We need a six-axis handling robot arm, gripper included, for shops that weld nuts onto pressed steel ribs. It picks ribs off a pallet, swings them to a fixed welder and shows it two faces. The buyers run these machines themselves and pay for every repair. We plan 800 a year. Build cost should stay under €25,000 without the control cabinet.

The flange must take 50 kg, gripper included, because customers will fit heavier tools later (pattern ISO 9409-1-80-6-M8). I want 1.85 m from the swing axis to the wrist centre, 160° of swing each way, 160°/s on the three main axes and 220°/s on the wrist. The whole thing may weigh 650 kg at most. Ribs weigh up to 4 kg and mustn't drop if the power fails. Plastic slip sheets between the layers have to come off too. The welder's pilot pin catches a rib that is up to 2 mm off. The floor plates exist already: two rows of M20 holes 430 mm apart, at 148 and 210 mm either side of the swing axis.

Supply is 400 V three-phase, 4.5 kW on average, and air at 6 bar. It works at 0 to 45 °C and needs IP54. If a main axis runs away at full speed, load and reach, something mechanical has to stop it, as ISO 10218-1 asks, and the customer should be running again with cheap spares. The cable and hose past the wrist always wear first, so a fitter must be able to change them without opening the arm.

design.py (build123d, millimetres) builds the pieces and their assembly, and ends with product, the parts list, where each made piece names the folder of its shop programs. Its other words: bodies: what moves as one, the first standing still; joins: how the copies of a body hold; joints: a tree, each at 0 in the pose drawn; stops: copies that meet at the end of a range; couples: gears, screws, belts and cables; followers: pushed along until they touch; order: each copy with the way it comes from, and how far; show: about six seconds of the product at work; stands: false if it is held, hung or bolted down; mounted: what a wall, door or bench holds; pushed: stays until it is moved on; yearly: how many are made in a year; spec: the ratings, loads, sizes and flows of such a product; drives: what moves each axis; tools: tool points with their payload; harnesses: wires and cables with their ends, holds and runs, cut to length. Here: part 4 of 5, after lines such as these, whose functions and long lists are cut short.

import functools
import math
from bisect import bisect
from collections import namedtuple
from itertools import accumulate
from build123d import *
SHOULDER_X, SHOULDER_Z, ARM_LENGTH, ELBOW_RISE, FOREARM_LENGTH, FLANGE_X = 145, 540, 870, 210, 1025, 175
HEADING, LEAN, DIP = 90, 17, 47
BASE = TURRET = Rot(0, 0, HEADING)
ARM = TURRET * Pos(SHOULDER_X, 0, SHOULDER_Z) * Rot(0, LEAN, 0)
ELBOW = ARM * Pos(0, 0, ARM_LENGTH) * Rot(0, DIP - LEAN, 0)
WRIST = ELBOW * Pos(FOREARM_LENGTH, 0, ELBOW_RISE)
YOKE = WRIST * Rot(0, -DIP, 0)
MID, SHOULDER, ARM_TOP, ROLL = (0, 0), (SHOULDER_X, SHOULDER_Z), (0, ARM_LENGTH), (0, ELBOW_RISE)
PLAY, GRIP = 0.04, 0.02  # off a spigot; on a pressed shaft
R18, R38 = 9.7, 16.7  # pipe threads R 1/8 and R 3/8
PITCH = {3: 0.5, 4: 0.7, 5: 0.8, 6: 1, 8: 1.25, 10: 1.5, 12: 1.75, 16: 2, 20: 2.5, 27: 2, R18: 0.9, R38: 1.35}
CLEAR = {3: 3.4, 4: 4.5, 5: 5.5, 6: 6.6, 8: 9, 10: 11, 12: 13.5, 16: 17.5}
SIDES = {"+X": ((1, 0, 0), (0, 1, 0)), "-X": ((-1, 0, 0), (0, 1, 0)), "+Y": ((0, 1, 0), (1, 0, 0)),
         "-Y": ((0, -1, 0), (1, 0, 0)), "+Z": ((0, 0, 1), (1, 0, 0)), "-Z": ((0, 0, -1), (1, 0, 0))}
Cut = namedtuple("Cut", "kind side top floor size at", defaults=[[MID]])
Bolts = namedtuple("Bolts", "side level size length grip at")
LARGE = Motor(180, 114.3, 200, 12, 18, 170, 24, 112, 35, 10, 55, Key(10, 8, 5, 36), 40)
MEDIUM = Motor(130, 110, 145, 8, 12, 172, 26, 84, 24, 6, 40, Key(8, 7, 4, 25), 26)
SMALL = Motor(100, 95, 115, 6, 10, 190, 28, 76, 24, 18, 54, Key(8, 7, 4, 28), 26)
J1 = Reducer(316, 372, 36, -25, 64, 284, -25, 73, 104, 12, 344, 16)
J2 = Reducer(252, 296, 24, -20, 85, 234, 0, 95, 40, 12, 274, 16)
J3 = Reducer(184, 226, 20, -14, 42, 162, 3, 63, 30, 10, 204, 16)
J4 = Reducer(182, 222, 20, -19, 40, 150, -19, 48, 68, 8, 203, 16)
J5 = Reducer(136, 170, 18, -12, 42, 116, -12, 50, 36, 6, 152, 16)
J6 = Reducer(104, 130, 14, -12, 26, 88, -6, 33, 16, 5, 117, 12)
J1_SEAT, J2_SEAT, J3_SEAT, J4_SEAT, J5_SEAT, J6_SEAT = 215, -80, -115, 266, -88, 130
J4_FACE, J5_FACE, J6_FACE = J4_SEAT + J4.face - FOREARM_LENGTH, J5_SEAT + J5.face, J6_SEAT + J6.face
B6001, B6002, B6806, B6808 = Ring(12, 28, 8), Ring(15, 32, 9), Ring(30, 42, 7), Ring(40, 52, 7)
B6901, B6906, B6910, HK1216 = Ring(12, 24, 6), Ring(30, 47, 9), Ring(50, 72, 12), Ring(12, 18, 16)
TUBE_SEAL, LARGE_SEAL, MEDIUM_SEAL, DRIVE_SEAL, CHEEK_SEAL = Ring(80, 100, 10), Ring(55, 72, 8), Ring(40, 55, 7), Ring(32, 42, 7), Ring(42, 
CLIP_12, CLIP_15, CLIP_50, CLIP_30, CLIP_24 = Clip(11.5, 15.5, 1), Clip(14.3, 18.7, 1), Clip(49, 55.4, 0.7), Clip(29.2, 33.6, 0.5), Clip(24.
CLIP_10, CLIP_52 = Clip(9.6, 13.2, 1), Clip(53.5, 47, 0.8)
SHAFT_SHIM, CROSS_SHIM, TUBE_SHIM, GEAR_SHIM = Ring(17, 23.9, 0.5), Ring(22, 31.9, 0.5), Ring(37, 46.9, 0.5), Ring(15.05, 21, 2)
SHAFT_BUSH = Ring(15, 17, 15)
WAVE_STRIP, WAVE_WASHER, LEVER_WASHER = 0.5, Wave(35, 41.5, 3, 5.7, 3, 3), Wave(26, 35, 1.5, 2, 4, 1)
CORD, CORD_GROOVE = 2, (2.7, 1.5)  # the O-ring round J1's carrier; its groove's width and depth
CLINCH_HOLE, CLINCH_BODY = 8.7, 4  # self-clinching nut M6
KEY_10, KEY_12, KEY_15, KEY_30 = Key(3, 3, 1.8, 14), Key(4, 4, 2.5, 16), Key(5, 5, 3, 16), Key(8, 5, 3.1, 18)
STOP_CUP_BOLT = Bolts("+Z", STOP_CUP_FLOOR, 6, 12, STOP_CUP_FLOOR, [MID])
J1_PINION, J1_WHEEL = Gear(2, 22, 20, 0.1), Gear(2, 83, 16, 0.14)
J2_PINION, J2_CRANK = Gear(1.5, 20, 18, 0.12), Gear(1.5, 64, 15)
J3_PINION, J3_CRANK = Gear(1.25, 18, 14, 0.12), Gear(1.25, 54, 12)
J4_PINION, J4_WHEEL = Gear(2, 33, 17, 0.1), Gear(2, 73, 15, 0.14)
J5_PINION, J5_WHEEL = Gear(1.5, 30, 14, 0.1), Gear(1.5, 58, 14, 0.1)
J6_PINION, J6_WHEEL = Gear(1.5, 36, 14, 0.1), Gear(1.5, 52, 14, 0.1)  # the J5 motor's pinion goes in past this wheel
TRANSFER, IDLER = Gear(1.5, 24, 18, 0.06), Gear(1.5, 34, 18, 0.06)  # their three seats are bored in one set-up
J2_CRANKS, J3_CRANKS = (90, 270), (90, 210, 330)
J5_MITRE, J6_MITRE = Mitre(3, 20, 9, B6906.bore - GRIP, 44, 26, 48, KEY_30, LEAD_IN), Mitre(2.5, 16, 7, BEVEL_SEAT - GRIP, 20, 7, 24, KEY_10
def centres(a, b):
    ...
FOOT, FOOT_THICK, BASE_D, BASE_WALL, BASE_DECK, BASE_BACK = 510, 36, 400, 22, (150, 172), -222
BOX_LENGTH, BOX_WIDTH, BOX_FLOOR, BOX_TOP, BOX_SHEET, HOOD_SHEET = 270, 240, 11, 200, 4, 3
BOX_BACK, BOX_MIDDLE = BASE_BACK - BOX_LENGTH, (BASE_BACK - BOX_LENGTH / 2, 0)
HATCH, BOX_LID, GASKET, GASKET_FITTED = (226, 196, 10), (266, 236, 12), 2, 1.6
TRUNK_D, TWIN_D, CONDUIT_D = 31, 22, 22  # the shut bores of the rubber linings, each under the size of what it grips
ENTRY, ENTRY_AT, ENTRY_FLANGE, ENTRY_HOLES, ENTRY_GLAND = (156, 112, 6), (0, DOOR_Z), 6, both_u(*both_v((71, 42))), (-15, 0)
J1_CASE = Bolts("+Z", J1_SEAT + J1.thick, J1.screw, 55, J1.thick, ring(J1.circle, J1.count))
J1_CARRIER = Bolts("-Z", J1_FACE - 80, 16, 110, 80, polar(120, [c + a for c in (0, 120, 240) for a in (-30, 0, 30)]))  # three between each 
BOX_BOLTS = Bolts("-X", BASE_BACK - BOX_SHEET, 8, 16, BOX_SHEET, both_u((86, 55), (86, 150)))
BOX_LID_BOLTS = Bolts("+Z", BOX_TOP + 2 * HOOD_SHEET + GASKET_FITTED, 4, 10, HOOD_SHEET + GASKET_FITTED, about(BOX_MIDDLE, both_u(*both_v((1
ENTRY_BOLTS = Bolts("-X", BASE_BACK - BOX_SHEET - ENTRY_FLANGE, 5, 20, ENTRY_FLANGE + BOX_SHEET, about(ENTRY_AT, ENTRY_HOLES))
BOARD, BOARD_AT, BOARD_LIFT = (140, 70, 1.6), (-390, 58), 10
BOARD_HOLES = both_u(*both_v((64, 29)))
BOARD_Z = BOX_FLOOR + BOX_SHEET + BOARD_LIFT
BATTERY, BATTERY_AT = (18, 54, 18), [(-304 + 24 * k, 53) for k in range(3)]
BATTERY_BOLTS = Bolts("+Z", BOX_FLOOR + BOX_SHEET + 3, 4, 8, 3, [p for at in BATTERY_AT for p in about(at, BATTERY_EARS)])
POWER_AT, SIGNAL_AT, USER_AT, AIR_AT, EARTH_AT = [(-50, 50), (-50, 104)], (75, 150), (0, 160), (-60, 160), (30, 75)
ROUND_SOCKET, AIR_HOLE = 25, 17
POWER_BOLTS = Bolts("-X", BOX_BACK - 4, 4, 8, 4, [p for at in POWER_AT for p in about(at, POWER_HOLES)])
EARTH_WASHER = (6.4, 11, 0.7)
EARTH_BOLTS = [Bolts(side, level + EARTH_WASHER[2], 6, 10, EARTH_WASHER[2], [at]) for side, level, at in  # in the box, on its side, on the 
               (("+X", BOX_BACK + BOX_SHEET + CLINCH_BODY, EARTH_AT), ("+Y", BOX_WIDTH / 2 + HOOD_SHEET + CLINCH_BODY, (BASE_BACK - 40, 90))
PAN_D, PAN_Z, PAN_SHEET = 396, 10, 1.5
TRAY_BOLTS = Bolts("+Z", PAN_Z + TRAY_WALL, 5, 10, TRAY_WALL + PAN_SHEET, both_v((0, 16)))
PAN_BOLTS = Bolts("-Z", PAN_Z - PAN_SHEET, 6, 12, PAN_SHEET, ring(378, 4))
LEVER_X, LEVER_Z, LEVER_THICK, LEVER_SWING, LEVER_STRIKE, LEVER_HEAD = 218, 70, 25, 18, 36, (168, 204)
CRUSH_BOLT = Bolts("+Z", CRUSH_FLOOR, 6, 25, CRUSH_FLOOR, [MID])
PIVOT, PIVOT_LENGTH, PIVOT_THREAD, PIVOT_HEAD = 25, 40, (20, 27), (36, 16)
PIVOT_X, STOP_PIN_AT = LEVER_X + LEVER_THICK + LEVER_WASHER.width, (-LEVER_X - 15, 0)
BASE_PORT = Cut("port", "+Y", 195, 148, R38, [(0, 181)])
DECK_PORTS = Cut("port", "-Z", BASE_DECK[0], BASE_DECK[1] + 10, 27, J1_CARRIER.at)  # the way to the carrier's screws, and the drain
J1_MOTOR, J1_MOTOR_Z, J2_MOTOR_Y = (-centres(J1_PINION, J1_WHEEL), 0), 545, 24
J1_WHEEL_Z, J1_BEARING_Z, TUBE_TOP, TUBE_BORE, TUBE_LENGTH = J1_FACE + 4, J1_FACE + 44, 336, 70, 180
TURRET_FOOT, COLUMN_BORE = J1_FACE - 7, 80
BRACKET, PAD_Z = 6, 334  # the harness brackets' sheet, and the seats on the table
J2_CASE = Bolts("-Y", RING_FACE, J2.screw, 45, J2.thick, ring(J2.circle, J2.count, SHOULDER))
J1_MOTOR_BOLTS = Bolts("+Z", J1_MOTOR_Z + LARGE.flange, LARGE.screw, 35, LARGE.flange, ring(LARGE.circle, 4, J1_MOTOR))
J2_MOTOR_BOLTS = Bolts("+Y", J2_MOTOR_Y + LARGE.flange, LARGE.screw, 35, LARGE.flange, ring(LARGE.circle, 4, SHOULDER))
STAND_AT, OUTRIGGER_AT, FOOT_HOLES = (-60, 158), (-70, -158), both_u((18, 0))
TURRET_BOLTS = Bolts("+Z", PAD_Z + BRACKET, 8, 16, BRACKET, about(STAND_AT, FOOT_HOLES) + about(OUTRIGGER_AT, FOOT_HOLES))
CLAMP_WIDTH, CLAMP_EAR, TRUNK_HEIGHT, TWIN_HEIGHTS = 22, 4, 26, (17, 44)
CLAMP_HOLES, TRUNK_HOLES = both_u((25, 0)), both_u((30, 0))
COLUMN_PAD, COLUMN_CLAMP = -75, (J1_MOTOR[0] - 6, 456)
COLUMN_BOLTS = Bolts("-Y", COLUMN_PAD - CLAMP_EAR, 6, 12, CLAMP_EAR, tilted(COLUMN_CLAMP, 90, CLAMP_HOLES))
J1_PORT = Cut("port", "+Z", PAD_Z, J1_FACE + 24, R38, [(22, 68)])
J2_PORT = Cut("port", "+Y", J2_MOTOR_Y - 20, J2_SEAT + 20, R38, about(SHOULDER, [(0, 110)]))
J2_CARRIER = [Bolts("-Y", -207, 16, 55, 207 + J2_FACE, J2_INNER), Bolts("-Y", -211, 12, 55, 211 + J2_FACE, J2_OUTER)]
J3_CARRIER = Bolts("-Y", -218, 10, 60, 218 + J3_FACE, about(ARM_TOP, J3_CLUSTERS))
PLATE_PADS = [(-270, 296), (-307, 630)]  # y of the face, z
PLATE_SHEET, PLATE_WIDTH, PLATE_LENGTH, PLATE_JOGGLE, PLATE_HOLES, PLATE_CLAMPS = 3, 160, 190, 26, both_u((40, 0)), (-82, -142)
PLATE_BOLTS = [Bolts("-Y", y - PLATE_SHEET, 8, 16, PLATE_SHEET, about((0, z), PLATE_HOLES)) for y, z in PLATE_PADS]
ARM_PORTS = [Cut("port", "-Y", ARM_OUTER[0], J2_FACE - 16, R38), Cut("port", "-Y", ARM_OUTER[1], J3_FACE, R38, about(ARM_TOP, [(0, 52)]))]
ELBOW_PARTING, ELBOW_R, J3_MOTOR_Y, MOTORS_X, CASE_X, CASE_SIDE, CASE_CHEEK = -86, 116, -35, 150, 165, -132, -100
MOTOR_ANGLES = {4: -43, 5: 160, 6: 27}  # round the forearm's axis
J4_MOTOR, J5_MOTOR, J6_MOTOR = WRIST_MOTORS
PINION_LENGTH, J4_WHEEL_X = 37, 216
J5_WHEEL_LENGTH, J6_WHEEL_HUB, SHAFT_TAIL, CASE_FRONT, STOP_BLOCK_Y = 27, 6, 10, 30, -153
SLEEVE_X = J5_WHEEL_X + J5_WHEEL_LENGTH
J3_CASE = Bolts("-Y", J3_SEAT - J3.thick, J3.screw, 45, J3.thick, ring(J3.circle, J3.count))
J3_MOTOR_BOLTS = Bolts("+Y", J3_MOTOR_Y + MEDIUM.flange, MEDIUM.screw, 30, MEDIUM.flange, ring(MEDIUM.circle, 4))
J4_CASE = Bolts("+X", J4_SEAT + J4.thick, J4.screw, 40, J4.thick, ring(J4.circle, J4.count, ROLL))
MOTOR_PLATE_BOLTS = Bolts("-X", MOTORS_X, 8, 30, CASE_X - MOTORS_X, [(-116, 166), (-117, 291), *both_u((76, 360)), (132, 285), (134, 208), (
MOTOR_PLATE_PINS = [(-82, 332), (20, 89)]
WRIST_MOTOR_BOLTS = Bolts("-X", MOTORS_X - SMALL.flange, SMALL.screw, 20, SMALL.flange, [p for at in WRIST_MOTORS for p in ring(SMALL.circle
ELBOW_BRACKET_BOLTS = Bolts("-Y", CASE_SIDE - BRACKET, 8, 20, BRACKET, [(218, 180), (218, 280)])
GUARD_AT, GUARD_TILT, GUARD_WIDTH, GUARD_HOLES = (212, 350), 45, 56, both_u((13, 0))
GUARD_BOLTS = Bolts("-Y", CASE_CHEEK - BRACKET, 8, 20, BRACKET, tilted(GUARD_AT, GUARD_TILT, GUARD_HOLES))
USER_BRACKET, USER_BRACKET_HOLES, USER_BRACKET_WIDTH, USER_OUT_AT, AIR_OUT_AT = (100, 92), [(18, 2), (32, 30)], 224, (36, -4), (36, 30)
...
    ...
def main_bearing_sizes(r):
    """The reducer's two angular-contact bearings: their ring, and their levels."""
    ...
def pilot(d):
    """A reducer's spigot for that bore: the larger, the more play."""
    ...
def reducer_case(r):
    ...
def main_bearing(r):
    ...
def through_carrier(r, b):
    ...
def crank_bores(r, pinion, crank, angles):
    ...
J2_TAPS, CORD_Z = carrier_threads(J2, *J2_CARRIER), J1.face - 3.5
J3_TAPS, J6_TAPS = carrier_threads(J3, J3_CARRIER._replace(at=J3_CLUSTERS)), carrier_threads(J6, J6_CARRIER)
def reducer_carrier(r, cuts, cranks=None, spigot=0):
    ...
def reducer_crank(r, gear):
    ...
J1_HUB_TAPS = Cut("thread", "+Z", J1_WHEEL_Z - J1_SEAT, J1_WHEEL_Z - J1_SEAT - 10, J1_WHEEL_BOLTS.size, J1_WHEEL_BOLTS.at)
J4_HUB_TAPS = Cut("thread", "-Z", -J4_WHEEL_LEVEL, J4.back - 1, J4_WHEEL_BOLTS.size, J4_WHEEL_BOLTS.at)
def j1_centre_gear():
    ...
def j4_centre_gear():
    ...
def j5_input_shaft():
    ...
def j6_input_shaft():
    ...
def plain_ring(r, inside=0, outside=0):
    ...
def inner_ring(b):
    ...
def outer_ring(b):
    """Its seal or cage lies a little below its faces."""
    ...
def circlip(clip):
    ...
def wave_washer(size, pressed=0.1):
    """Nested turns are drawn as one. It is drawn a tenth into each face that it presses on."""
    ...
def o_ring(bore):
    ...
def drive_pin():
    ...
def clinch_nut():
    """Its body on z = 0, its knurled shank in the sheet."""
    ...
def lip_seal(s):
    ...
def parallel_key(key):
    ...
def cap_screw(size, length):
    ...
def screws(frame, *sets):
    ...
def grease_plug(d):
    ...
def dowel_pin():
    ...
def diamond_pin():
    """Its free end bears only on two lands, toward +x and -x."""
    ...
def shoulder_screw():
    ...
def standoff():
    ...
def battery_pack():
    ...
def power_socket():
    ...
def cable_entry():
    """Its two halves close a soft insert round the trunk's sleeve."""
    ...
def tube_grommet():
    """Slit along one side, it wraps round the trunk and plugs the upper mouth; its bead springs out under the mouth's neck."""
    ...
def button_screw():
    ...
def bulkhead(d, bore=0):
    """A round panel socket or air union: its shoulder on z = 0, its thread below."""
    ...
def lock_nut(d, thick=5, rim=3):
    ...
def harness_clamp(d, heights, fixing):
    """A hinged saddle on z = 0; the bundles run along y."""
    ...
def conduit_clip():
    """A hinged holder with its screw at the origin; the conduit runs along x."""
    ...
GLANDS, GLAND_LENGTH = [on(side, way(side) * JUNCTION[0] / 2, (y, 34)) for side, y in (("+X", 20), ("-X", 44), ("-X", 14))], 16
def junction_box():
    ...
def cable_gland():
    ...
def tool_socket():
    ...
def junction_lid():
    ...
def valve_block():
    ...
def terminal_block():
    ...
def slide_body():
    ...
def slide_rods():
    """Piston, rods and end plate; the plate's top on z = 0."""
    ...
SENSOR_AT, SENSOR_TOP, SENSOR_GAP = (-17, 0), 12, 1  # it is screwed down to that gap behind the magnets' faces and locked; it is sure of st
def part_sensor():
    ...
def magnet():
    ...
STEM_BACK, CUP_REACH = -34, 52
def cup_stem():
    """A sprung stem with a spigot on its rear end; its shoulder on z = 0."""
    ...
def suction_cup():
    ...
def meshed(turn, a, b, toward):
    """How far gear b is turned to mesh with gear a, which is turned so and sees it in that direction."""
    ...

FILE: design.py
def lift(z):
    return Pos(0, 0, z)


OVER, HALF_TOOTH = Rot(180, 0, 0), 180 / J6_MITRE.teeth
REDUCERS = {1: (J1, BASE * lift(J1_SEAT)), 2: (J2, TURRET * on("-Y", J2_SEAT, SHOULDER)), 3: (J3, ELBOW * on("-Y", J3_SEAT)),
            4: (J4, ELBOW * on("+X", J4_SEAT, ROLL)), 5: (J5, YOKE * on("+Y", J5_SEAT)), 6: (J6, YOKE * on("+X", J6_SEAT))}
CASE = {k: place for k, (_, place) in REDUCERS.items()}
CARRIER = {**CASE, 2: ARM * on("-Y", J2_SEAT), 3: ARM * on("-Y", J3_SEAT, ARM_TOP), 5: WRIST * on("+Y", J5_SEAT)}
# size, flange, where the sockets look, how the rotor's key stands, where the power plug's tail looks
MOTORS = {1: (LARGE, TURRET * on("+Z", J1_MOTOR_Z, J1_MOTOR), 180, meshed(0, J1_WHEEL, J1_PINION, 180), -90),
          2: (LARGE, TURRET * on("+Y", J2_MOTOR_Y, SHOULDER), 90, LEAN - 90, 0),
          3: (MEDIUM, ELBOW * on("+Y", J3_MOTOR_Y), 180, LEAN - DIP - 90, 0),
          4: (SMALL, ELBOW * on("-X", MOTORS_X, J4_MOTOR), 0, -meshed(0, J4_WHEEL, J4_PINION, MOTOR_ANGLES[4]), 90),
          5: (SMALL, ELBOW * on("-X", MOTORS_X, J5_MOTOR), 180, -meshed(HALF_TOOTH, J5_WHEEL, J5_PINION, MOTOR_ANGLES[5]), 90),
          6: (SMALL, ELBOW * on("-X", MOTORS_X, J6_MOTOR), 0, -meshed(HALF_TOOTH, J6_WHEEL, J6_PINION, MOTOR_ANGLES[6]), 90)}
STATOR = {k: seat * Rot(0, 0, turn) for k, (_, seat, turn, _, _) in MOTORS.items()}
ROTOR = {k: seat * Rot(0, 0, turn) for k, (_, seat, _, turn, _) in MOTORS.items()}
PLUG = {k: STATOR[k] * on("+X", m.frame / 2 + 12, (0, socket_level(m)), turn) for k, (m, _, _, _, turn) in MOTORS.items()}
COLLARS = {k: ROTOR[k] * OVER * lift(m[0].collar) for k, m in MOTORS.items()}
INPUTS = {1: J1_INPUT, 2: J2_INPUT, 3: J3_INPUT, 4: J4_INPUT}
INPUT_SCREWS = {k: Bolts("+Z", socket_depth(g) + g.grip, g.screw, length, g.grip, [MID]) for (k, g), length in zip(INPUTS.items(), (60, 65, 55, 30))}
END_WASHER = (CLEAR[6], 30, 3)
PINION_SCREW = Bolts("+Z", PINION_LENGTH + END_WASHER[2], 6, 16, END_WASHER[2], [MID])
J1_WHEEL_AT, J4_WHEEL_AT = TURRET * lift(J1_WHEEL_Z), ELBOW * on("-X", J4_SEAT - J4_WHEEL_LEVEL, ROLL)
TUBE_AT = SHAFT_AT = WRIST * on("-X", 0, turn=-HALF_TOOTH)
CROSS_AT = [WRIST * on("+Y", 0), YOKE * on("+Y", 0, CROSS, DIP)]
IDLER_PLACE = YOKE * on("+Y", TRANSFER_Y, IDLER_AT, meshed(DIP, TRANSFER, IDLER, 0))
J5_INPUT_AT, J6_INPUT_AT = CARRIER[5] * Rot(0, 0, 180 / J5_MITRE.teeth - HALF_TOOTH), CASE[6] * Rot(0, 0, HALF_TOOTH - DIP)
J6_BEVELS = [SHAFT_AT, J6_INPUT_AT * lift(CROSS_X - J6_SEAT)]
CROSS_BEARINGS = [at * lift(y) for at in CROSS_AT for y in (HUB_Y[0], CROSS_RIB[1])]
IDLER_BEARINGS = [IDLER_PLACE * lift(z) for z in (0, IDLER.width - B6001.width)]
SLEEVE_AT, LEVER_AT = ELBOW * on("+X", SLEEVE_X, ROLL), BASE * on("+X", LEVER_X, (0, LEVER_Z))
CRUSH_CUPS = [LEVER_AT * at for at in LEVER_CUPS]
SHOULDER_CUPS, ELBOW_CUPS = ([ARM * seat for seat in seats] for seats in (SHOULDER_SEATS, ELBOW_SEATS))
PIN_LINE = Vector(MOTOR_PLATE_PINS[0]) - Vector(MOTOR_PLATE_PINS[1])
PINS = [ELBOW * on("+X", CASE_X - 9, at, PIN_LINE.get_angle(Vector(0, 1))) for at in MOTOR_PLATE_PINS]
DRUM_AT = YOKE * on("-Y", J5_SEAT)
STAND, OUTRIGGER = (TURRET * on("+Z", PAD_Z, at) for at in (STAND_AT, OUTRIGGER_AT))
ELBOW_BRACKET = ELBOW * Pos(*spot("+Y", 0, ELBOW_BRACKET_AT)) * Rot(0, -ELBOW_BRACKET_TILT, 0)
PLATES = [ARM * Pos(0, y, z) for y, z in PLATE_PADS]
CLAMP_BOLTS = (STAND_BOLTS, OUTRIGGER_BOLTS, *PLATE_CLAMP_BOLTS, COLUMN_BOLTS)
CLINCH_NUTS = [BASE * on("+X", BOX_BACK + BOX_SHEET, EARTH_AT), BASE * on("+Y", BOX_WIDTH / 2 + HOOD_SHEET, EARTH_BOLTS[1].at[0]),
               *[at * place * OVER * lift(CLAMP_EAR + PLATE_SHEET) for at, b in zip(PLATES, PLATE_CLAMP_BOLTS) for place in places(b)]]
ENTRY_PLACE, TRUNK_CLAMP = BASE * on("-X", BASE_BACK - BOX_SHEET, ENTRY_AT), STAND * on("-Y", STAND_REACH - BRACKET, (0, STAND_Z), 90)
TWIN_CLAMPS = [OUTRIGGER * on("-Y", -OUTRIGGER_REACH, (0, OUTRIGGER_Z), -OUTRIGGER_TILT), *[at * on("-Y", PLATE_FACE, (0, z)) for at, z in zip(PLATES, PLATE_CLAMPS)],
               ELBOW_BRACKET * on("+Y", ELBOW_BRACKET_Y + BRACKET, ELBOW_CLAMP, 90 - ELBOW_CLAMP_TILT), TURRET * on("-Y", COLUMN_PAD, COLUMN_CLAMP, 90)]
GUARD = ELBOW * Pos(GUARD_AT[0], CASE_CHEEK, GUARD_AT[1]) * Rot(0, -GUARD_TILT, 0)
SOCKET_BRACKET = ELBOW * Pos(J4_SEAT, *USER_BRACKET)
CLIPS = [YOKE * places(TOOL_CLIP)[0] * Rot(0, 0, 90), WRIST * places(FOREARM_CLIP)[0] * Rot(0, 0, 180), ELBOW * places(ELBOW_CLIP)[0], SOCKET_BRACKET * places(USER_CLIP)[0]]
BOARD_PLACE = BASE * on("+Z", BOARD_Z, BOARD_AT)
BOARD_BOLTS = Bolts("+Z", BOARD[2], 3, 6, BOARD[2], BOARD_HOLES)
JUNCTION_PLACE, VALVE_PLACE, TERMINAL_PLACE, SLIDE_PLACE = (YOKE * on("-X", TOOL_X, at) for at in (JUNCTION_AT, VALVES_AT, TERMINALS_AT, SLIDE_AT))
GLAND_PLACES = [JUNCTION_PLACE * at * lift(GLAND_LENGTH) for at in GLANDS]
USER_OUT, AIR_OUT = (SOCKET_BRACKET * on("+Y", BOX_SHEET, at) for at in (USER_OUT_AT, AIR_OUT_AT))
RODS_PLACE = YOKE * Pos(SLIDE_X, 0, SLIDE_END)
MAGNETS = [RODS_PLACE * Pos(0, y, -MAGNET_PLATE[2]) for y in (-MAGNET_Y, MAGNET_Y)]
STEMS = [YOKE * on("+X", BAR_BOLTS.level, at) for at in CUP_AT]


def main_bearings(k):
    r, place = REDUCERS[k]
    return copies(main_bearing(r), [place * lift(z) for z in main_bearing_sizes(r)[1]])


def copies(piece, where, keys=None):
    return [place * piece for place in ([where[k] for k in keys] if keys else where)]


if __name__ == "__main__":
    assembly = Compound(children=[
        BASE * make_base(),  # Base-1
        BASE * lift(BASE_DECK[1] + 6 - TUBE_SEAL.width) * lip_seal(TUBE_SEAL),  # Cable tube seal-1
        BASE * make_connector_box(),  # Connector box-1
        *copies(clinch_nut(), CLINCH_NUTS),  # Clinch nut
        *screws(BASE, BOX_BOLTS),  # Box screw
        BASE * make_box_hood(),  # Box hood-1
        BASE * lift(BOX_TOP + HOOD_SHEET) * make_lid_gasket(),  # Lid gasket-1
        BASE * lift(BOX_TOP + HOOD_SHEET + GASKET_FITTED) * make_box_lid(),  # Box lid-1
        *screws(BASE, BOX_LID_BOLTS),  # Box lid screw
        ENTRY_PLACE * cable_entry(),  # Cable entry-1
        *screws(BASE, ENTRY_BOLTS),  # Entry screw
        BASE * lift(PAN_BOLTS.level) * make_base_pan(),  # Base pan-1
        *screws(BASE, PAN_BOLTS),  # Pan screw
        BASE * lift(PAN_Z) * make_loop_tray(),  # Loop tray-1
        *copies(button_screw(), [BASE * at for at in places(TRAY_BOLTS)]),  # Tray screw with thread lock
        *copies(lock_nut(TRAY_BOLTS.size, 4.7, 1.5), [BASE * at * OVER * lift(TRAY_BOLTS.grip) for at in places(TRAY_BOLTS)]),  # Tray nut
        LEVER_AT * make_stop_lever(),  # Stop lever-1
        LEVER_AT * lift(LEVER_THICK) * wave_washer(LEVER_WASHER),  # Lever wave washer-1
        LEVER_AT * lift(PIVOT_X - LEVER_X) * shoulder_screw(),  # Lever pivot screw with thread lock-1
        *copies(make_crush_cup(), CRUSH_CUPS),  # Crush cup
        *[screw for at in CRUSH_CUPS for screw in screws(at, CRUSH_BOLT)],  # Crush cup screw with thread lock
        *copies(make_shoulder_crush_cup(), SHOULDER_CUPS),  # Shoulder crush cup
        *copies(make_elbow_crush_cup(), ELBOW_CUPS),  # Elbow crush cup
        *[screw for at in SHOULDER_CUPS + ELBOW_CUPS for screw in screws(at, STOP_CUP_BOLT)],  # Buffer screw with thread lock

        *copies(standoff(), [BOARD_PLACE * Pos(x, y, -BOARD_LIFT) for x, y in BOARD_HOLES]),  # Standoff
        BOARD_PLACE * make_encoder_board(),  # Encoder board-1
        *screws(BOARD_PLACE, BOARD_BOLTS),  # Board screw
        *copies(battery_pack(), [BASE * on("+Z", BOX_FLOOR + BOX_SHEET, at) for at in BATTERY_AT]),  # Backup battery
        *screws(BASE, BATTERY_BOLTS),  # Battery screw
        BASE * on("-X", BOX_BACK, POWER_AT[0]) * power_socket(),  # Power socket-1
        BASE * on("-X", BOX_BACK, POWER_AT[1]) * power_socket(),  # Wrist power socket-1
        *screws(BASE, POWER_BOLTS),  # Socket screw
        *copies(plain_ring(EARTH_WASHER), [BASE * at * OVER for at in places(*EARTH_BOLTS)]),  # Earth lock washer
        *screws(BASE, *EARTH_BOLTS),  # Earth screw
        *copies(bulkhead(ROUND_SOCKET), [BASE * on("-X", BOX_BACK, at) for at in (SIGNAL_AT, USER_AT)]),  # Signal socket
        *copies(lock_nut(ROUND_SOCKET), [*[BASE * on("+X", BOX_BACK + BOX_SHEET, at) for at in (SIGNAL_AT, USER_AT)], USER_OUT * OVER * lift(BOX_SHEET)]),  # Socket nut
        *copies(bulkhead(R38, 6), [BASE * on("-X", BOX_BACK, AIR_AT), AIR_OUT]),  # Air inlet
        *copies(lock_nut(R38), [BASE * on("+X", BOX_BACK + BOX_SHEET, AIR_AT), AIR_OUT * OVER * lift(BOX_SHEET)]),  # Air inlet nut
        CASE[1] * reducer_case(J1),  # J1 reducer case-1
        *main_bearings(1),  # J1 main bearing
        CARRIER[1] * reducer_carrier(J1, [*through_carrier(J1, J1_CARRIER), Cut("sink", "+Z", J1.face, J1.face - 9, 128)]),  # J1 reducer carrier-1
        CARRIER[1] * j1_centre_gear(),  # J1 reducer input-1
        CARRIER[1] * lift(CORD_Z) * o_ring(pilot(J1.carrier) - 2 * CORD_GROOVE[1]),  # J1 O-ring-1
        *screws(BASE, J1_CASE),  # J1 case screw
        J1_WHEEL_AT * make_j1_wheel(),  # J1 wheel-1
        *screws(J1_WHEEL_AT, J1_WHEEL_BOLTS),  # J1 wheel screw with thread lock
        TURRET * make_turret(),  # Turret-1
        *screws(TURRET, J1_CARRIER),  # J1 carrier screw
        *copies(grease_plug(DECK_PORTS.size), [BASE * at for at in ports(DECK_PORTS)]),  # Deck plug
        TURRET * on("+Z", TURRET_FOOT, STOP_PIN_AT) * make_stop_pin(),  # Stop pin-1
        TURRET * lift(TUBE_TOP - TUBE_LENGTH) * make_cable_tube(),  # Cable tube-1
        *copies(make_tube_mouth(), [TURRET * lift(TUBE_TOP), TURRET * lift(TUBE_TOP - TUBE_LENGTH) * OVER]),  # Tube mouth
        TURRET * lift(TUBE_TOP) * tube_grommet(),  # Tube grommet-1
        COLLARS[1] * lift(J1_JOURNAL) * inner_ring(B6910),  # Bearing 6910 inner ring-1
        COLLARS[1] * lift(J1_JOURNAL) * outer_ring(B6910),  # Bearing 6910 outer ring-1
        COLLARS[1] * lift(J1_JOURNAL + B6910.width) * circlip(CLIP_50),  # Circlip 50-1
        COLLARS[2] * lift(4) * lip_seal(LARGE_SEAL),  # Large input seal-1
        COLLARS[3] * lift(4) * lip_seal(MEDIUM_SEAL),  # Elbow input seal-1
        *copies(motor_stator(LARGE), STATOR, (1, 2)),  # Large motor stator
        *copies(motor_rotor(LARGE), ROTOR, (1, 2)),  # Large motor rotor
        *copies(motor_brake(LARGE), STATOR, (1, 2)),  # Large motor brake
        *copies(motor_encoder(), [STATOR[k] * lift(LARGE.length) for k in (1, 2)]),  # Large motor encoder
        STATOR[3] * motor_stator(MEDIUM),  # Elbow motor stator-1
        ROTOR[3] * motor_rotor(MEDIUM),  # Elbow motor rotor-1
        STATOR[3] * motor_brake(MEDIUM),  # Elbow motor brake-1
        STATOR[3] * lift(MEDIUM.length) * motor_encoder(),  # Elbow motor encoder-1
        *copies(motor_stator(SMALL), STATOR, (4, 5, 6)),  # Wrist motor stator
        *copies(motor_rotor(SMALL), ROTOR, (4, 5, 6)),  # Wrist motor rotor
        *copies(motor_brake(SMALL), STATOR, (4, 5, 6)),  # Wrist motor brake
        *copies(motor_encoder(), [STATOR[k] * lift(SMALL.length) for k in (4, 5, 6)]),  # Wrist motor encoder
        *copies(motor_plug(LARGE), PLUG, (1, 2)),  # Large power plug
        *copies(motor_plug(SMALL), PLUG, (3, 4, 5, 6)),  # Small power plug
        COLLARS[1] * make_j1_input_gear(),  # J1 input gear-1
        COLLARS[2] * make_j2_input_gear(),  # J2 input gear-1
        COLLARS[3] * make_j3_input_gear(),  # J3 input gear-1
        COLLARS[4] * make_j4_input_gear(),  # J4 input gear-1
        *screws(COLLARS[1], INPUT_SCREWS[1]),  # J1 gear screw with thread lock
        *screws(COLLARS[2], INPUT_SCREWS[2]),  # J2 gear screw with thread lock
        *screws(COLLARS[3], INPUT_SCREWS[3]),  # J3 gear screw with thread lock
        *screws(COLLARS[4], INPUT_SCREWS[4]),  # J4 gear screw with thread lock
        *screws(TURRET, J1_MOTOR_BOLTS),  # J1 motor screw
        *screws(TURRET, J2_MOTOR_BOLTS),  # J2 motor screw
        CASE[2] * reducer_case(J2),  # J2 reducer case-1
        *main_bearings(2),  # J2 main bearing
        CARRIER[2] * reducer_carrier(J2, J2_TAPS, crank_bores(J2, J2_PINION, J2_CRANK, J2_CRANKS)),  # J2 reducer carrier-1
        *copies(reducer_crank(J2, J2_CRANK), [CARRIER[2] * Rot(0, 0, a) * Pos(centres(J2_PINION, J2_CRANK), 0) * Rot(0, 0, 180 / J2_CRANK.teeth) for a in J2_CRANKS]),  # J2 reducer crank
        *screws(TURRET, J2_CASE),  # J2 case screw
        ARM * make_lower_arm(),  # Lower arm-1
        *screws(ARM, J2_CARRIER[0]),  # J2 inner screw
        *screws(ARM, J2_CARRIER[1]),  # J2 outer screw
        CASE[3] * reducer_case(J3),  # J3 reducer case-1
        *main_bearings(3),  # J3 main bearing
        CARRIER[3] * reducer_carrier(J3, J3_TAPS, crank_bores(J3, J3_PINION, J3_CRANK, J3_CRANKS)),  # J3 reducer carrier-1
        *copies(reducer_crank(J3, J3_CRANK), [CARRIER[3] * Rot(0, 0, a) * Pos(centres(J3_PINION, J3_CRANK), 0) * Rot(0, 0, 180 / J3_CRANK.teeth) for a in J3_CRANKS]),  # J3 reducer crank
        *screws(ELBOW, J3_CASE),  # J3 case screw
        *screws(ARM, J3_CARRIER),  # J3 carrier screw
        ELBOW * make_elbow_housing(),  # Elbow housing-1
        *screws(ELBOW, J3_MOTOR_BOLTS),  # J3 motor screw
        ELBOW * make_motor_plate(),  # Motor plate-1
        *screws(ELBOW, MOTOR_PLATE_BOLTS),  # Motor plate screw
        *copies(dowel_pin(), [PINS[0], YOKE * on("+X", TOOL_X - 10, SPACER_PINS[0])]),  # Dowel pin
        *copies(diamond_pin(), [PINS[1], YOKE * on("-X", J6_FACE + 20, FLANGE_PIN[0]), YOKE * on("-X", TOOL_X + 10, SPACER_PINS[1])]),  # Diamond pin
        *screws(ELBOW, WRIST_MOTOR_BOLTS),  # Wrist motor screw with thread lock
        COLLARS[5] * lift(PINION_LENGTH) * OVER * make_j5_pinion(),  # J5 pinion-1
        COLLARS[6] * make_j6_pinion(),  # J6 pinion-1
        *copies(plain_ring(END_WASHER), [COLLARS[k] * lift(PINION_LENGTH) for k in (5, 6)]),  # End washer
        *[screw for k in (5, 6) for screw in screws(COLLARS[k], PINION_SCREW)],  # Pinion screw with thread lock
        CASE[4] * reducer_case(J4),  # J4 reducer case-1
        *main_bearings(4),  # J4 main bearing
        CARRIER[4] * reducer_carrier(J4, [*through_carrier(J4, J4_CARRIER), Cut("fit", "+Z", J4.face, J4.face - SLEEVE_PILOT - 1, SLEEVE_FLANGE)]),  # J4 reducer carrier-1
        CARRIER[4] * j4_centre_gear(),  # J4 reducer input-1
        *screws(ELBOW, J4_CASE),  # J4 case screw with thread lock
        *screws(WRIST, J4_CARRIER),  # J4 carrier screw
        J4_WHEEL_AT * make_j4_wheel(),  # J4 wheel-1
        *screws(J4_WHEEL_AT, J4_WHEEL_BOLTS),  # J4 wheel screw with thread lock
        WRIST * make_forearm(),  # Forearm-1
        SLEEVE_AT * make_bearing_sleeve(),  # Bearing sleeve-1
        *copies(lip_seal(DRIVE_SEAL), [WRIST * on("+X", -TUBE_SEAT - DRIVE_SEAL.width - 2), SLEEVE_AT * lift(SLEEVE_END) * OVER]),  # Drive tube seal
        WRIST * on("+X", CAP_X) * lathe_piece([(0, 0), (KNUCKLE_PILOT, 0, C), (KNUCKLE_PILOT, CAP_THICK, C), (0, CAP_THICK)]),  # Sealing cap-1
        TUBE_AT * make_j5_drive_tube(),  # J5 drive tube-1
        TUBE_AT * lift(TUBE_WHEEL) * OVER * make_j5_wheel(),  # J5 wheel-1
        *copies(circlip(CLIP_30), [TUBE_AT * lift(TUBE_WHEEL), TUBE_AT * lift(TUBE_SHOULDERS[1]) * OVER]),  # Circlip 30
        *copies(parallel_key(KEY_30), [TUBE_AT * key_place(seat) for seat in J5_TUBE_KEYS]),  # Key 8x5
        TUBE_AT * lift(J5_MITRE.back) * inner_ring(B6906),  # Bearing 6906 inner ring-1
        TUBE_AT * lift(J5_MITRE.back) * outer_ring(B6906),  # Bearing 6906 outer ring-1
        TUBE_AT * lift(TUBE_SHOULDERS[0]) * plain_ring(TUBE_SHIM),  # Tube shim-1
        TUBE_AT * lift(TUBE_SHOULDERS[1]) * inner_ring(B6806),  # Bearing 6806 inner ring-1
        TUBE_AT * lift(TUBE_SHOULDERS[1]) * outer_ring(B6806),  # Bearing 6806 outer ring-1
        SLEEVE_AT * lift(B6806.width) * wave_washer(WAVE_WASHER),  # Wave washer-1
        TUBE_AT * lift(SHAFT_END / 2) * plain_ring((SHAFT_BUSH.bore + 2 * PLAY, SHAFT_BUSH.outside + 2 * GRIP, SHAFT_BUSH.width), 0.3, 0.4),  # Shaft bush-1
        TUBE_AT * lift(SHAFT_SHOULDER) * inner_ring(B6901),  # Bearing 6901 inner ring-1
        TUBE_AT * lift(SHAFT_SHOULDER) * outer_ring(B6901),  # Bearing 6901 outer ring-1
        *copies(plain_ring(SHAFT_SHIM), [TUBE_AT * lift(SHAFT_SEAT[0]), TUBE_AT * lift(SHAFT_SEAT[1]) * OVER]),  # Shaft shim
        TUBE_AT * lift(SHAFT_SEAT[1]) * circlip(CLIP_24),  # Circlip 24-1
        TUBE_AT * lift(TUBE_FRONT) * plain_ring(HK1216._replace(bore=HK1216.bore + PLAY), outside=0.4),  # Needle bearing-1
        *copies(make_j5_bevel_gear(), [TUBE_AT, J5_INPUT_AT * lift(-J5_SEAT) * OVER]),  # J5 bevel gear
        SHAFT_AT * make_j6_drive_shaft(),  # J6 drive shaft-1
        SHAFT_AT * lift(SHAFT_WHEEL) * OVER * make_j6_wheel(),  # J6 wheel-1
        *copies(make_j6_bevel_gear(), J6_BEVELS),  # J6 bevel gear
        SHAFT_AT * key_place(J6_SHAFT_KEYS[0]) * parallel_key(KEY_10),  # Key 3x3-1
        SHAFT_AT * key_place(J6_SHAFT_KEYS[1]) * parallel_key(KEY_12),  # Key 4x4-1
        *copies(circlip(CLIP_10), [at * lift(J6_MITRE.front) * OVER for at in J6_BEVELS]),  # Circlip 10
        *copies(parallel_key(KEY_15), [at * key_place(CROSS_SHAFT_KEY) for at in CROSS_AT]),  # Key 5x5
        *copies(inner_ring(B6002), CROSS_BEARINGS),  # Bearing 6002 inner ring
        *copies(outer_ring(B6002), CROSS_BEARINGS),  # Bearing 6002 outer ring
        *copies(plain_ring(CROSS_SHIM), [at * lift(CROSS_RIB[0]) * OVER for at in CROSS_AT]),  # Cross shaft shim
        *copies(plain_ring(GEAR_SHIM), [at * lift(HUB_Y[1]) for at in CROSS_AT]),  # Gear shim
        *copies(inner_ring(B6001), IDLER_BEARINGS),  # Bearing 6001 inner ring
        *copies(outer_ring(B6001), IDLER_BEARINGS),  # Bearing 6001 outer ring
        *copies(make_cross_shaft(), CROSS_AT),  # Cross shaft
        *copies(make_transfer_gear(), [at * lift(TRANSFER_Y) for at in CROSS_AT]),  # Transfer gear
        *copies(circlip(CLIP_15), [at * lift(TRANSFER_END) for at in CROSS_AT]),  # Circlip 15
        *copies(circlip(CLIP_12), [IDLER_PLACE * lift(IDLER.width), SHAFT_AT * lift(SHAFT_WHEEL + J6_WHEEL_HUB)]),  # Circlip 12
        IDLER_PLACE * make_idler_gear(),  # Idler gear-1
        IDLER_PLACE * make_idler_pin(),  # Idler pin-1
        CROSS_AT[0] * make_wrist_hub(),  # Wrist hub-1
        *screws(WRIST, HUB_BOLTS),  # Hub screw with thread lock
        CROSS_AT[0] * lift(HUB_JOURNAL) * inner_ring(B6808),  # Bearing 6808 inner ring-1
        CROSS_AT[0] * lift(HUB_JOURNAL) * outer_ring(B6808),  # Bearing 6808 outer ring-1
        YOKE * on("+Y", HUB_Y[1]) * circlip(CLIP_52),  # Circlip 52-1
        YOKE * make_wrist_yoke(),  # Wrist yoke-1
        CASE[5] * reducer_case(J5),  # J5 reducer case-1
        *main_bearings(5),  # J5 main bearing
        CARRIER[5] * reducer_carrier(J5, through_carrier(J5, J5_CARRIER), spigot=KNUCKLE_PILOT),  # J5 reducer carrier-1
        J5_INPUT_AT * j5_input_shaft(),  # J5 reducer input-1
        *screws(WRIST, J5_CARRIER),  # J5 carrier screw
        DRUM_AT * make_drum_cover(),  # Drum cover-1
        *screws(YOKE, J5_CASE),  # J5 case screw
        YOKE * make_gear_cheek(),  # Gear cheek-1
        YOKE * on("+Y", CHEEK_Y[0]) * lip_seal(CHEEK_SEAL),  # Cheek seal-1
        YOKE * on("+Y", CHEEK_Y[1]) * make_cheek_cover(),  # Cheek cover-1
        *screws(YOKE, CHEEK_BOLTS),  # Cheek screw
        *screws(YOKE, SUNK_CHEEK_BOLTS),  # Sunk cheek screw
        *screws(YOKE, COVER_BOLTS),  # Cover screw
        CASE[6] * reducer_case(J6),  # J6 reducer case-1
        *main_bearings(6),  # J6 main bearing
        CARRIER[6] * reducer_carrier(J6, [*J6_TAPS, Cut("drill", "+Z", J6.face, J6.face - DRIVE_PIN[1] / 2, DRIVE_PIN[0], DRIVE_PINS)]),  # J6 reducer carrier-1
        *copies(drive_pin(), [YOKE * on("+X", J6_FACE - DRIVE_PIN[1] / 2, at) for at in DRIVE_PINS]),  # Drive pin
        J6_INPUT_AT * j6_input_shaft(),  # J6 reducer input-1
        *screws(YOKE, J6_CASE),  # J6 case screw
        YOKE * on("+X", J6_FACE) * make_tool_flange(),  # Tool flange-1
        *screws(YOKE, J6_CARRIER),  # J6 carrier screw with thread lock
        *copies(grease_plug(R38), [*[TURRET * place for place in ports(BASE_PORT, J1_PORT, J2_PORT)], *[ARM * place for place in ports(*ARM_PORTS)]]),  # Large grease plug
        *copies(grease_plug(R18), [*[ELBOW * place for place in ports(J3_PORT, J4_PORTS)], WRIST * ports(WRIST_PORT)[0], DRUM_AT * ports(DRUM_PORT)[0], YOKE * ports(YOKE_PORT)[0]]),  # Small grease plug
        STAND * make_clamp_stand(),  # Clamp stand-1
        OUTRIGGER * make_shoulder_bracket(),  # Shoulder bracket-1
        *screws(TURRET, TURRET_BOLTS),  # Turret bracket screw with thread lock
        *copies(make_harness_plate(), PLATES),  # Harness plate
        *screws(ARM, *PLATE_BOLTS),  # Harness plate screw with thread lock
        ELBOW_BRACKET * make_elbow_bracket(),  # Elbow bracket-1
        GUARD * make_harness_guard(),  # Harness guard-1
        *screws(ELBOW, ELBOW_BRACKET_BOLTS, GUARD_BOLTS),  # Elbow bracket screw with thread lock
        SOCKET_BRACKET * make_socket_bracket(),  # Socket bracket-1
        *screws(ELBOW, USER_BRACKET_BOLTS),  # Socket bracket screw with thread lock
        USER_OUT * bulkhead(ROUND_SOCKET),  # User socket-1
        TRUNK_CLAMP * harness_clamp(TRUNK_D, [TRUNK_HEIGHT], TRUNK_HOLES),  # Trunk clamp-1
        *copies(harness_clamp(TWIN_D, TWIN_HEIGHTS, CLAMP_HOLES), TWIN_CLAMPS),  # Twin clamp
        *[screw for at, b in zip((STAND, OUTRIGGER, *PLATES, TURRET), CLAMP_BOLTS) for screw in screws(at, b)],  # Clamp screw with thread lock
        *screws(ELBOW_BRACKET, ELBOW_CLAMP_BOLTS),  # Elbow clamp screw with thread lock
        *copies(conduit_clip(), [at * lift(-TOOL_CLIP.grip) for at in CLIPS]),  # Conduit clip
        *copies(cap_screw(TOOL_CLIP.size, TOOL_CLIP.length), CLIPS),  # Clip screw with thread lock
        YOKE * on("+X", FLANGE_X) * make_gripper_spacer(),  # Gripper spacer-1
        YOKE * on("+X", TOOL_X) * make_gripper_plate(),  # Gripper plate-1
        *screws(YOKE, SPACER_BOLTS),  # Spacer screw
        *screws(YOKE, TOOL_BOLTS),  # Gripper screw
        *copies(make_cup_arm(), [YOKE * on("+X", TOOL_X + TOOL_THICK, (math.copysign(BAR_ROOT, y), z), 180 * (y < 0)) for y, z in CUP_AT]),  # Cup arm
        *screws(YOKE, BAR_BOLTS),  # Cup arm screw with thread lock
        *copies(cup_stem(), STEMS),  # Cup stem
        *copies(lock_nut(STEM), [at * lift(-BAR[2]) * OVER for at in STEMS]),  # Stem nut
        *copies(suction_cup(), STEMS),  # Suction cup
        JUNCTION_PLACE * junction_box(),  # Junction box-1
        JUNCTION_PLACE * lift(JUNCTION[2]) * junction_lid(),  # Junction lid-1

        JUNCTION_PLACE * GLANDS[0] * tool_socket(),  # Tool socket-1
        *copies(cable_gland(), [JUNCTION_PLACE * at for at in GLANDS[1:]]),  # Cable gland
        *screws(YOKE, JUNCTION_BOLTS),  # Junction screw
        *screws(YOKE, LID_BOLTS),  # Lid screw
        VALVE_PLACE * valve_block(),  # Valve block-1
        TERMINAL_PLACE * terminal_block(),  # Terminal block-1
        *screws(YOKE, VALVE_BOLTS),  # Valve screw
        SLIDE_PLACE * slide_body(),  # Slide cylinder-1
        *screws(YOKE, SLIDE_BOLTS),  # Slide screw
        RODS_PLACE * slide_rods(),  # Slide rods-1
        *copies(magnet(), MAGNETS),  # Lifting magnet
        *screws(YOKE, MAGNET_BOLTS),  # Magnet screw
        RODS_PLACE * Pos(*SENSOR_AT) * part_sensor(),  # Part sensor-1
        RODS_PLACE * Pos(*SENSOR_AT) * lock_nut(8, 4),  # Sensor nut-1
    ])


# ---------------------------------------------------------------- the product
BLUE, BLACK, STEEL, DARK = "#0a6fcb paint", "black paint", "steel", "blackened steel"
GEAR_STEEL, SHAFT_STEEL, CAST_ALLOY, BAR_ALLOY, SHEET_STEEL = "case-hardening steel 16MnCr5", "alloy steel 42CrMo4", "aluminium A356", "aluminium 6061-T6", "mild steel S235"
# The foundry delivers the A356 castings in temper T6; the reducers' screws go 2.2 to 2.5 diameters into them.
MADE = [("ductile iron", BLUE, ["Base", "Turret", "Lower arm"]),
        (CAST_ALLOY, BLUE, ["Elbow housing", "Motor plate", "Forearm", "Wrist yoke", "Gear cheek"]), (BAR_ALLOY, BLUE, ["Drum cover", "Cheek cover"]),
        (GEAR_STEEL, STEEL, ["J1 input gear", "J2 input gear", "J3 input gear", "J4 input gear", "J1 wheel", "J4 wheel", "J5 wheel", "J6 wheel", "J5 pinion", "J6 pinion",
                             "Transfer gear", "Idler gear", "J5 bevel gear", "J6 bevel gear", "Cross shaft"]),
        (SHAFT_STEEL, STEEL, ["J5 drive tube", "J6 drive shaft", "Idler pin"]), ("steel C45", STEEL, ["Cable tube", "Bearing sleeve", "Wrist hub"]),
        ("steel C45", "nickel", ["Tool flange"]), (SHEET_STEEL, BLUE, ["Connector box", "Box hood", "Box lid"]), ("structural steel S355", BLACK, ["Stop lever"]), (SHAFT_STEEL, DARK, ["Stop pin"]),
        ("stainless steel 304", STEEL, ["Base pan"]), ("acetal (POM)", "black plastic", ["Tube mouth"]), ("rubber NBR", "black rubber", ["Lid gasket"]),
        (SHEET_STEEL, BLACK, ["Clamp stand", "Shoulder bracket", "Harness plate", "Elbow bracket", "Harness guard", "Socket bracket"]),
        (BAR_ALLOY, BLACK, ["Gripper spacer", "Gripper plate", "Cup arm"]), ("FR4", "green", ["Encoder board"]), (SHEET_STEEL, "zinc steel", ["Crush cup"]), ("HDPE", "white plastic", ["Loop tray"]),
        (SHEET_STEEL, BLUE, ["Shoulder crush cup", "Elbow crush cup"])]
# Each kind of screw: its frame, its finish and its sets. Those of the reducers are class 12.9; thread lock also seals the threads that end in a grease room.
SCREWS = {
    "Box screw": (BASE, DARK, BOX_BOLTS), "Box lid screw": (BASE, STEEL, BOX_LID_BOLTS), "Board screw": (BOARD_PLACE, STEEL, BOARD_BOLTS), "Battery screw": (BASE, STEEL, BATTERY_BOLTS),
    "Socket screw": (BASE, STEEL, POWER_BOLTS), "Earth screw": (BASE, STEEL, *EARTH_BOLTS), "J1 case screw": (BASE, BLUE, J1_CASE), "J1 wheel screw with thread lock": (J1_WHEEL_AT, DARK, J1_WHEEL_BOLTS),
    "J1 carrier screw": (TURRET, DARK, J1_CARRIER), **{f"J{k} gear screw with thread lock": (COLLARS[k], DARK, b) for k, b in INPUT_SCREWS.items()},
    "J1 motor screw": (TURRET, STEEL, J1_MOTOR_BOLTS), "J2 motor screw": (TURRET, STEEL, J2_MOTOR_BOLTS), "J2 case screw": (TURRET, BLUE, J2_CASE),
    "J2 inner screw": (ARM, BLUE, J2_CARRIER[0]), "J2 outer screw": (ARM, BLUE, J2_CARRIER[1]), "J3 case screw": (ELBOW, BLUE, J3_CASE), "J3 carrier screw": (ARM, BLUE, J3_CARRIER),
    "J3 motor screw": (ELBOW, STEEL, J3_MOTOR_BOLTS), "Motor plate screw": (ELBOW, BLUE, MOTOR_PLATE_BOLTS), "Wrist motor screw with thread lock": (ELBOW, STEEL, WRIST_MOTOR_BOLTS),
    "Pinion screw with thread lock": (COLLARS[5], DARK, PINION_SCREW, PINION_SCREW), "J4 case screw with thread lock": (ELBOW, BLUE, J4_CASE), "J4 carrier screw": (WRIST, DARK, J4_CARRIER),
    "J4 wheel screw with thread lock": (J4_WHEEL_AT, DARK, J4_WHEEL_BOLTS), "Hub screw with thread lock": (WRIST, DARK, HUB_BOLTS), "J5 carrier screw": (WRIST, DARK, J5_CARRIER), "J5 case screw": (YOKE, BLUE, J5_CASE),
    "Cheek screw": (YOKE, BLUE, CHEEK_BOLTS), "Cover screw": (YOKE, BLUE, COVER_BOLTS), "J6 case screw": (YOKE, BLUE, J6_CASE), "J6 carrier screw with thread lock": (YOKE, DARK, J6_CARRIER),
    "Turret bracket screw with thread lock": (TURRET, STEEL, TURRET_BOLTS), "Harness plate screw with thread lock": (ARM, STEEL, *PLATE_BOLTS), "Elbow bracket screw with thread lock": (ELBOW, STEEL, ELBOW_BRACKET_BOLTS, GUARD_BOLTS),
    "Clamp screw with thread lock": (TURRET, STEEL, *CLAMP_BOLTS), "Elbow clamp screw with thread lock": (ELBOW_BRACKET, STEEL, ELBOW_CLAMP_BOLTS),
    "Clip screw with thread lock": (WRIST, STEEL, TOOL_CLIP, FOREARM_CLIP, ELBOW_CLIP, USER_CLIP), "Gripper screw": (YOKE, DARK, TOOL_BOLTS), "Cup arm screw with thread lock": (YOKE, DARK, BAR_BOLTS),
    "Junction screw": (YOKE, STEEL, JUNCTION_BOLTS), "Lid screw": (YOKE, STEEL, LID_BOLTS), "Valve screw": (YOKE, STEEL, VALVE_BOLTS), "Slide screw": (YOKE, DARK, SLIDE_BOLTS),
    "Socket bracket screw with thread lock": (ELBOW, STEEL, USER_BRACKET_BOLTS), "Magnet screw": (YOKE, DARK, MAGNET_BOLTS), "Spacer screw": (YOKE, DARK, SPACER_BOLTS), "Sunk cheek screw": (YOKE, DARK, SUNK_CHEEK_BOLTS),
    "Entry screw": (BASE, STEEL, ENTRY_BOLTS), "Pan screw": (BASE, STEEL, PAN_BOLTS), "Crush cup screw with thread lock": (LEVER_AT, STEEL, CRUSH_BOLT, CRUSH_BOLT),
    "Buffer screw with thread lock": (ARM, DARK, *[STOP_CUP_BOLT for _ in SHOULDER_CUPS + ELBOW_CUPS])}


def point(frame, *p):
    return [round(v, 3) for v in (frame * Pos(*p or (0, 0, 0))).position]


def heading(frame, v):
    return [round(c, 6) for c in ((frame * Pos(*(SIDES[v][0] if isinstance(v, str) else v))).position - frame.position).normalized()]


def female(*cuts):
    return [{"male": False, "d": c.size, "pitch": PITCH[c.size], "from": spot(c.side, c.top, at), "to": spot(c.side, c.floor, at)} for c in cuts for at in c.at]


def thread(male, d, pitch, z0, z1):
    return {"male": male, "d": d, "pitch": pitch, "from": [0, 0, z0], "to": [0, 0, z1]}


def bought(name, finish, grams, threads=None, material="steel"):
    return {"bought": name, "finish": finish, "material": material, "grams": grams, **({"threads": threads} if threads else {})}


def motor_pieces(kind, m, name, grams):
    shaft = [thread(False, shaft_screw(m), PITCH[shaft_screw(m)], -m.reach, 20 - m.reach)]
    socket = {"male": True, "d": m.socket, "pitch": 1.5, "from": [m.frame / 2 + 5, 0, socket_level(m)], "to": [m.frame / 2 + 12, 0, socket_level(m)]}
    return {f"{kind} motor {part}": bought(name, finish, g, threads) for part, finish, g, threads in
            zip(("stator", "rotor", "brake", "encoder"), (BLACK, STEEL, DARK, "green plastic"), grams, ([socket], shaft, None, None))}


def reducer_pieces(k, name, grams, taps=(), inner="input", hub=()):
    return {f"J{k} reducer case": bought(name, BLUE, grams[0]), f"J{k} main bearing": bought(name, STEEL, grams[1]),
            f"J{k} reducer carrier": bought(name, DARK, grams[2], female(*taps)), f"J{k} reducer {inner}": bought(name, STEEL, grams[3], female(*hub))}


def bearing_pieces(number, b, grams, seals="-2RS"):
    return {f"Bearing {number} {part} ring": bought(f"ball bearing {number}{seals} C3, {b.bore} x {b.outside} x {b.width}", STEEL, grams * share) for part, share in (("inner", 0.4), ("outer", 0.6))}


pieces = {
    **{name: {"folder": name.lower().replace(" ", "_"), "material": material, "finish": finish} for material, finish, names in MADE for name in names},
    **{name: {"bought": f"ISO4762 M{b.size}x{b.length}", "finish": finish} for name, (_, finish, b, *_) in SCREWS.items()},
    **motor_pieces("Large", LARGE, "AC servo motor 400 V 4.4 kW, 28.4 N m rated at 1500 rpm, 71 N m peak, 4000 rpm at most, 1.5 N m/A, with 24 V brake 44 N m, shaft seal and absolute encoder", (14500, 5600, 2700, 200)),
    **motor_pieces("Elbow", MEDIUM, "AC servo motor 400 V 1.8 kW, 11.5 N m rated at 1500 rpm, 29 N m peak, 4000 rpm at most, 1.5 N m/A, with 24 V brake 20 N m and absolute encoder", (6700, 2800, 1300, 200)),
    **motor_pieces("Wrist", SMALL, "AC servo motor 400 V 1.5 kW, 4.9 N m rated at 3000 rpm, 14.7 N m peak, 6000 rpm at most, 1 N m/A, with 24 V brake 8 N m, shaft seal and absolute encoder", (3700, 1600, 550, 150)),
    # The reducers have the ratings of these catalogue sizes, and flanges that suit the links
    **reducer_pieces(1, "hollow cycloidal reducer size 200C, 34.86:1, 1960 N m, with main bearings and seals", (19000, 1800, 30000, 2200), hub=[J1_HUB_TAPS]),
    **reducer_pieces(2, "cycloidal reducer size 320E, 129:1, 3136 N m, with main bearings and seals", (7500, 1400, 29000, 1600), J2_TAPS, "crank"),
    **reducer_pieces(3, "cycloidal reducer size 125N, 121:1, 1225 N m, with main bearings and seals", (3000, 450, 8000, 480), J3_TAPS, "crank"),
    # J4's size is set by its main bearings, which carry the forearm and the load: 1764 N m of tilt allowed, 3528 for a moment
    **reducer_pieces(4, "hollow cycloidal reducer size 50C, 32.54:1, 490 N m, with main bearings and seals", (5700, 400, 6900, 1200), hub=[J4_HUB_TAPS]),
    **reducer_pieces(5, "cycloidal reducer size 42N, 41:1, 412 N m, with input shaft, main bearings and seals", (2300, 150, 3300, 400)),
    **reducer_pieces(6, "cycloidal reducer size 25N, 41:1, 245 N m, with input shaft, main bearings and seals", (1400, 80, 1900, 85), J6_TAPS),
    **bearing_pieces(6001, B6001, 22, " open"), **bearing_pieces(6002, B6002, 30, " open"), **bearing_pieces(6806, B6806, 24), **bearing_pieces(6808, B6808, 33),
    **bearing_pieces(6901, B6901, 11), **bearing_pieces(6906, B6906, 50), **bearing_pieces(6910, B6910, 135),
    "Needle bearing": bought("needle bearing HK1216-2RS, 12 x 18 x 16", STEEL, 11),
    "Shaft bush": bought("PTFE-lined plain bearing bush ISO 3547, 15 x 17 x 15", STEEL, 5),  # half way along, or the J6 shaft would whirl near its top speed
    **{name: {**bought(f"wave spring washer {w.bore} x {w.outside} x {WAVE_STRIP}{kind}, {w.waves} waves, free height {w.free}, 300 N at {w.width}", DARK, grams, material="spring steel"), "flexible": True}
       for name, w, kind, grams in (("Wave washer", WAVE_WASHER, f" in {WAVE_WASHER.turns} nested turns", 4.6), ("Lever wave washer", LEVER_WASHER, "", 1.6))},
    # The shims are chosen on the bench, by depth gauge, before their shaft goes in: they set the bevel gears' backlash.
    **{name: bought(f"shim ring DIN 988, {s.bore:.0f} x {s.outside:.0f} x {s.width}", STEEL, round((s.outside ** 2 - s.bore ** 2) * s.width * 0.0062, 1))
       for name, s in (("Tube shim", TUBE_SHIM), ("Shaft shim", SHAFT_SHIM), ("Cross shaft shim", CROSS_SHIM), ("Gear shim", GEAR_SHIM))},
    "Clinch nut": bought("self-clinching nut M6, knurled shank", "zinc steel", 2.5, [thread(False, 6, 1, -2.2, CLINCH_BODY)]),
    **{name: bought(f"rotary shaft lip seal {s.bore} x {s.outside} x {s.width}", "black rubber", grams, material="rubber FKM")
       for name, s, grams in (("Cable tube seal", TUBE_SEAL, 45), ("Large input seal", LARGE_SEAL, 24), ("Elbow input seal", MEDIUM_SEAL, 14), ("Drive tube seal", DRIVE_SEAL, 8), ("Cheek seal", CHEEK_SEAL, 10))},
    "J1 O-ring": bought("O-ring 280 x 2", "black rubber", 3.5, material="rubber NBR"),
    "Sealing cap": bought("rubber-cased sealing cap 68 x 8", "black rubber", 30, material="rubber NBR"),
    **{f"Circlip {size}": {**bought(f"circlip{kind} {size} x {clip.width}", DARK, grams), "flexible": True} for kind, size, clip, grams in
       ((" DIN 471", 10, CLIP_10, 0.3), (" DIN 471", 12, CLIP_12, 0.5), (" DIN 471", 15, CLIP_15, 0.7), (", light spiral ring for a bore", 52, CLIP_52, 3),
        (", light spiral ring", 50, CLIP_50, 2.8), (", light spiral ring", 30, CLIP_30, 0.8), (", plain snap ring for a bore SB", 24, CLIP_24, 0.9))},
    "Drive pin": bought("coiled spring pin ISO 8748, 6 x 16", STEEL, 2.6),
    "Lever pivot screw with thread lock": bought("shoulder screw ISO 7379, 25 x 40, M20, class 12.9", DARK, 340, [thread(True, PIVOT_THREAD[0], PITCH[PIVOT_THREAD[0]], -PIVOT_LENGTH, -PIVOT_LENGTH - PIVOT_THREAD[1])]),
    **{f"Key {k.width}x{k.height}": bought(f"parallel key DIN 6885{'-3' * (k.height < k.width)} A {k.width} x {k.height} x {k.length}", STEEL, round(k.width * k.height * k.length * 0.007, 1)) for k in (KEY_10, KEY_12, KEY_15, KEY_30)},
    "Dowel pin": {"bought": "ISO2338 8x20"}, "Diamond pin": bought("diamond locating pin 7.96 x 10 on a shank 8 p6 x 10", STEEL, 7), "End washer": bought("shaft end washer {} x {} x {}, hardened to 45 HRC".format(*END_WASHER), STEEL, 16),
    **{name: bought(f"hexagon socket screw plug {size}", "zinc steel", grams, [thread(True, d, PITCH[d], 0, -plug_length(d))])
       for name, size, d, grams in (("Large grease plug", "R 3/8", R38, 18), ("Small grease plug", "R 1/8", R18, 5), ("Deck plug", "M27 x 2 taper", DECK_PORTS.size, 48))},
    "Earth lock washer": bought("serrated lock washer DIN 6798 A 6.4 for the earth lug", "zinc steel", 0.4),
    "Standoff": bought("hexagon standoff M3 x 10, male and female", "brass", 2, [thread(True, 3, 0.5, 0, -5), thread(False, 3, 0.5, BOARD_LIFT, 3)], "brass"),
    "Backup battery": bought("encoder backup battery pack 3.6 V 2.6 Ah, primary, fused, with holder and lead", "white plastic", 26, material="ABS"),
    "Power socket": bought("heavy-duty modular panel socket, size 16 B, 690 V: 4 poles of 70 A and 8 poles of 40 A in four modules, and earth", "grey paint", 330, material="aluminium"),
    "Wrist power socket": bought("heavy-duty modular panel socket, size 16 B, 500 V 16 A: 32 poles in four modules, and earth", "grey paint", 280, material="aluminium"),
    "Cable entry": bought("hinged split cable entry frame IP54 for a window 130 x 96, with gasket and soft insert for bundles of 31 to 34", "black plastic", 190, material="PA6"),
    "Tube grommet": bought("slit cable grommet IP54 for a bore of 56 and bundles of 31 to 34", "black rubber", 60, material="rubber NBR"),
    "Tray screw with thread lock": {"bought": "ISO7380 M5x10"}, "Tray nut": {"bought": "ISO4032 M5"},
    "Tool socket": bought("M12 panel socket, 12 poles, with M16 x 1.5 thread", "nickel", 18, [thread(True, 16, 1.5, 0, -6)], "brass"),
    "Large power plug": bought("angled M40 power plug with union nut, 6 poles, 600 V 55 A", "dark grey paint", 260, [thread(False, LARGE.socket, 1.5, -7, 0)], "zinc"),
    "Small power plug": bought("angled M23 power plug with union nut, 6 poles, 600 V 28 A", "dark grey paint", 110, [thread(False, SMALL.socket, 1.5, -7, 0)], "zinc"),
    **dict.fromkeys(("Signal socket", "User socket"), bought("M23 panel socket", "nickel", 60, [thread(True, ROUND_SOCKET, 1.5, 0, -14)], "brass")),
    "Cable gland": bought("cable gland M16 x 1.5", "black plastic", 7, [thread(True, 16, 1.5, 0, -6)], "PA6"),
    "Socket nut": bought("lock nut M25 x 1.5", "nickel", 12, [thread(False, ROUND_SOCKET, 1.5, 0, 5)], "brass"),
    "Air inlet": bought("bulkhead air union 3/8 for 8 mm hose", "nickel", 45, [thread(True, R38, PITCH[R38], 0, -14)], "brass"),
    "Air inlet nut": bought("lock nut 3/8", "nickel", 8, [thread(False, R38, PITCH[R38], 0, 5)], "brass"),
    "Trunk clamp": bought("hinged cable clamp, rubber lined", "zinc steel", 70), "Twin clamp": bought("hinged twin cable clamp, rubber lined", "zinc steel", 95),
    "Conduit clip": bought("hinged conduit clip, rubber lined", "black rubber", 15),
    "Cup stem": bought("sprung suction cup stem M12 with push-in tee and a plug for its spare port", DARK, 55, [thread(True, STEM, 1, 0, STEM_BACK + 8)]),
    "Stem nut": bought("lock nut M12 x 1", "nickel", 6, [thread(False, STEM, 1, 0, 5)]),
    "Suction cup": bought("bellows suction cup 40", "black rubber", 8, material="rubber NBR"),
    "Junction box": bought("junction box 145 x 105 x 76 IP65 with terminals", "#b9bcc0 plastic", 330, female(holes("+Z", JUNCTION[2], 10, 4, LID_HOLES))
                           + [{"male": False, "d": 16, "pitch": 1.5, "from": point(at), "to": point(at, 0, 0, -3)} for at in GLANDS], "ABS"),
    "Junction lid": bought("lid of junction box 145 x 105", "#a9adb2 plastic", 70, material="ABS"),
    "Valve block": bought("valve terminal 24 V, two 3/2 solenoid valves (one open at rest) and two switched vacuum ejectors, with push-in fittings and silencers", "aluminium", 620, material="aluminium"),
    "Terminal block": bought("relay terminal module 24 V 6 A: pulses two electro-permanent magnets on and off, and takes a sensor", "#8fc79a plastic", 140, material="PA6"),
    "Slide cylinder": bought("guided pneumatic cylinder, bore 25, stroke 50, 6 bar", BLACK, 950, material="aluminium"),
    "Slide rods": bought("guided pneumatic cylinder, bore 25, stroke 50, 6 bar", DARK, 900, [{**t, "pitch": 1} for t in female(holes("+Z", 0, MAGNET_PLATE[2], 8, [SENSOR_AT]))]),
    "Lifting magnet": bought("electro-permanent lifting magnet 24 V 2 A, 400 N, holds without power", "#e08a1e paint", 1100, female(holes("+Z", 0, 11, 6, MAGNET_HOLES))),
    "Part sensor": bought("inductive proximity sensor M8, 24 V, flush, range 2 mm", "nickel", 25, [thread(True, 8, 1, SENSOR_TOP - 2, -60)], "brass"),
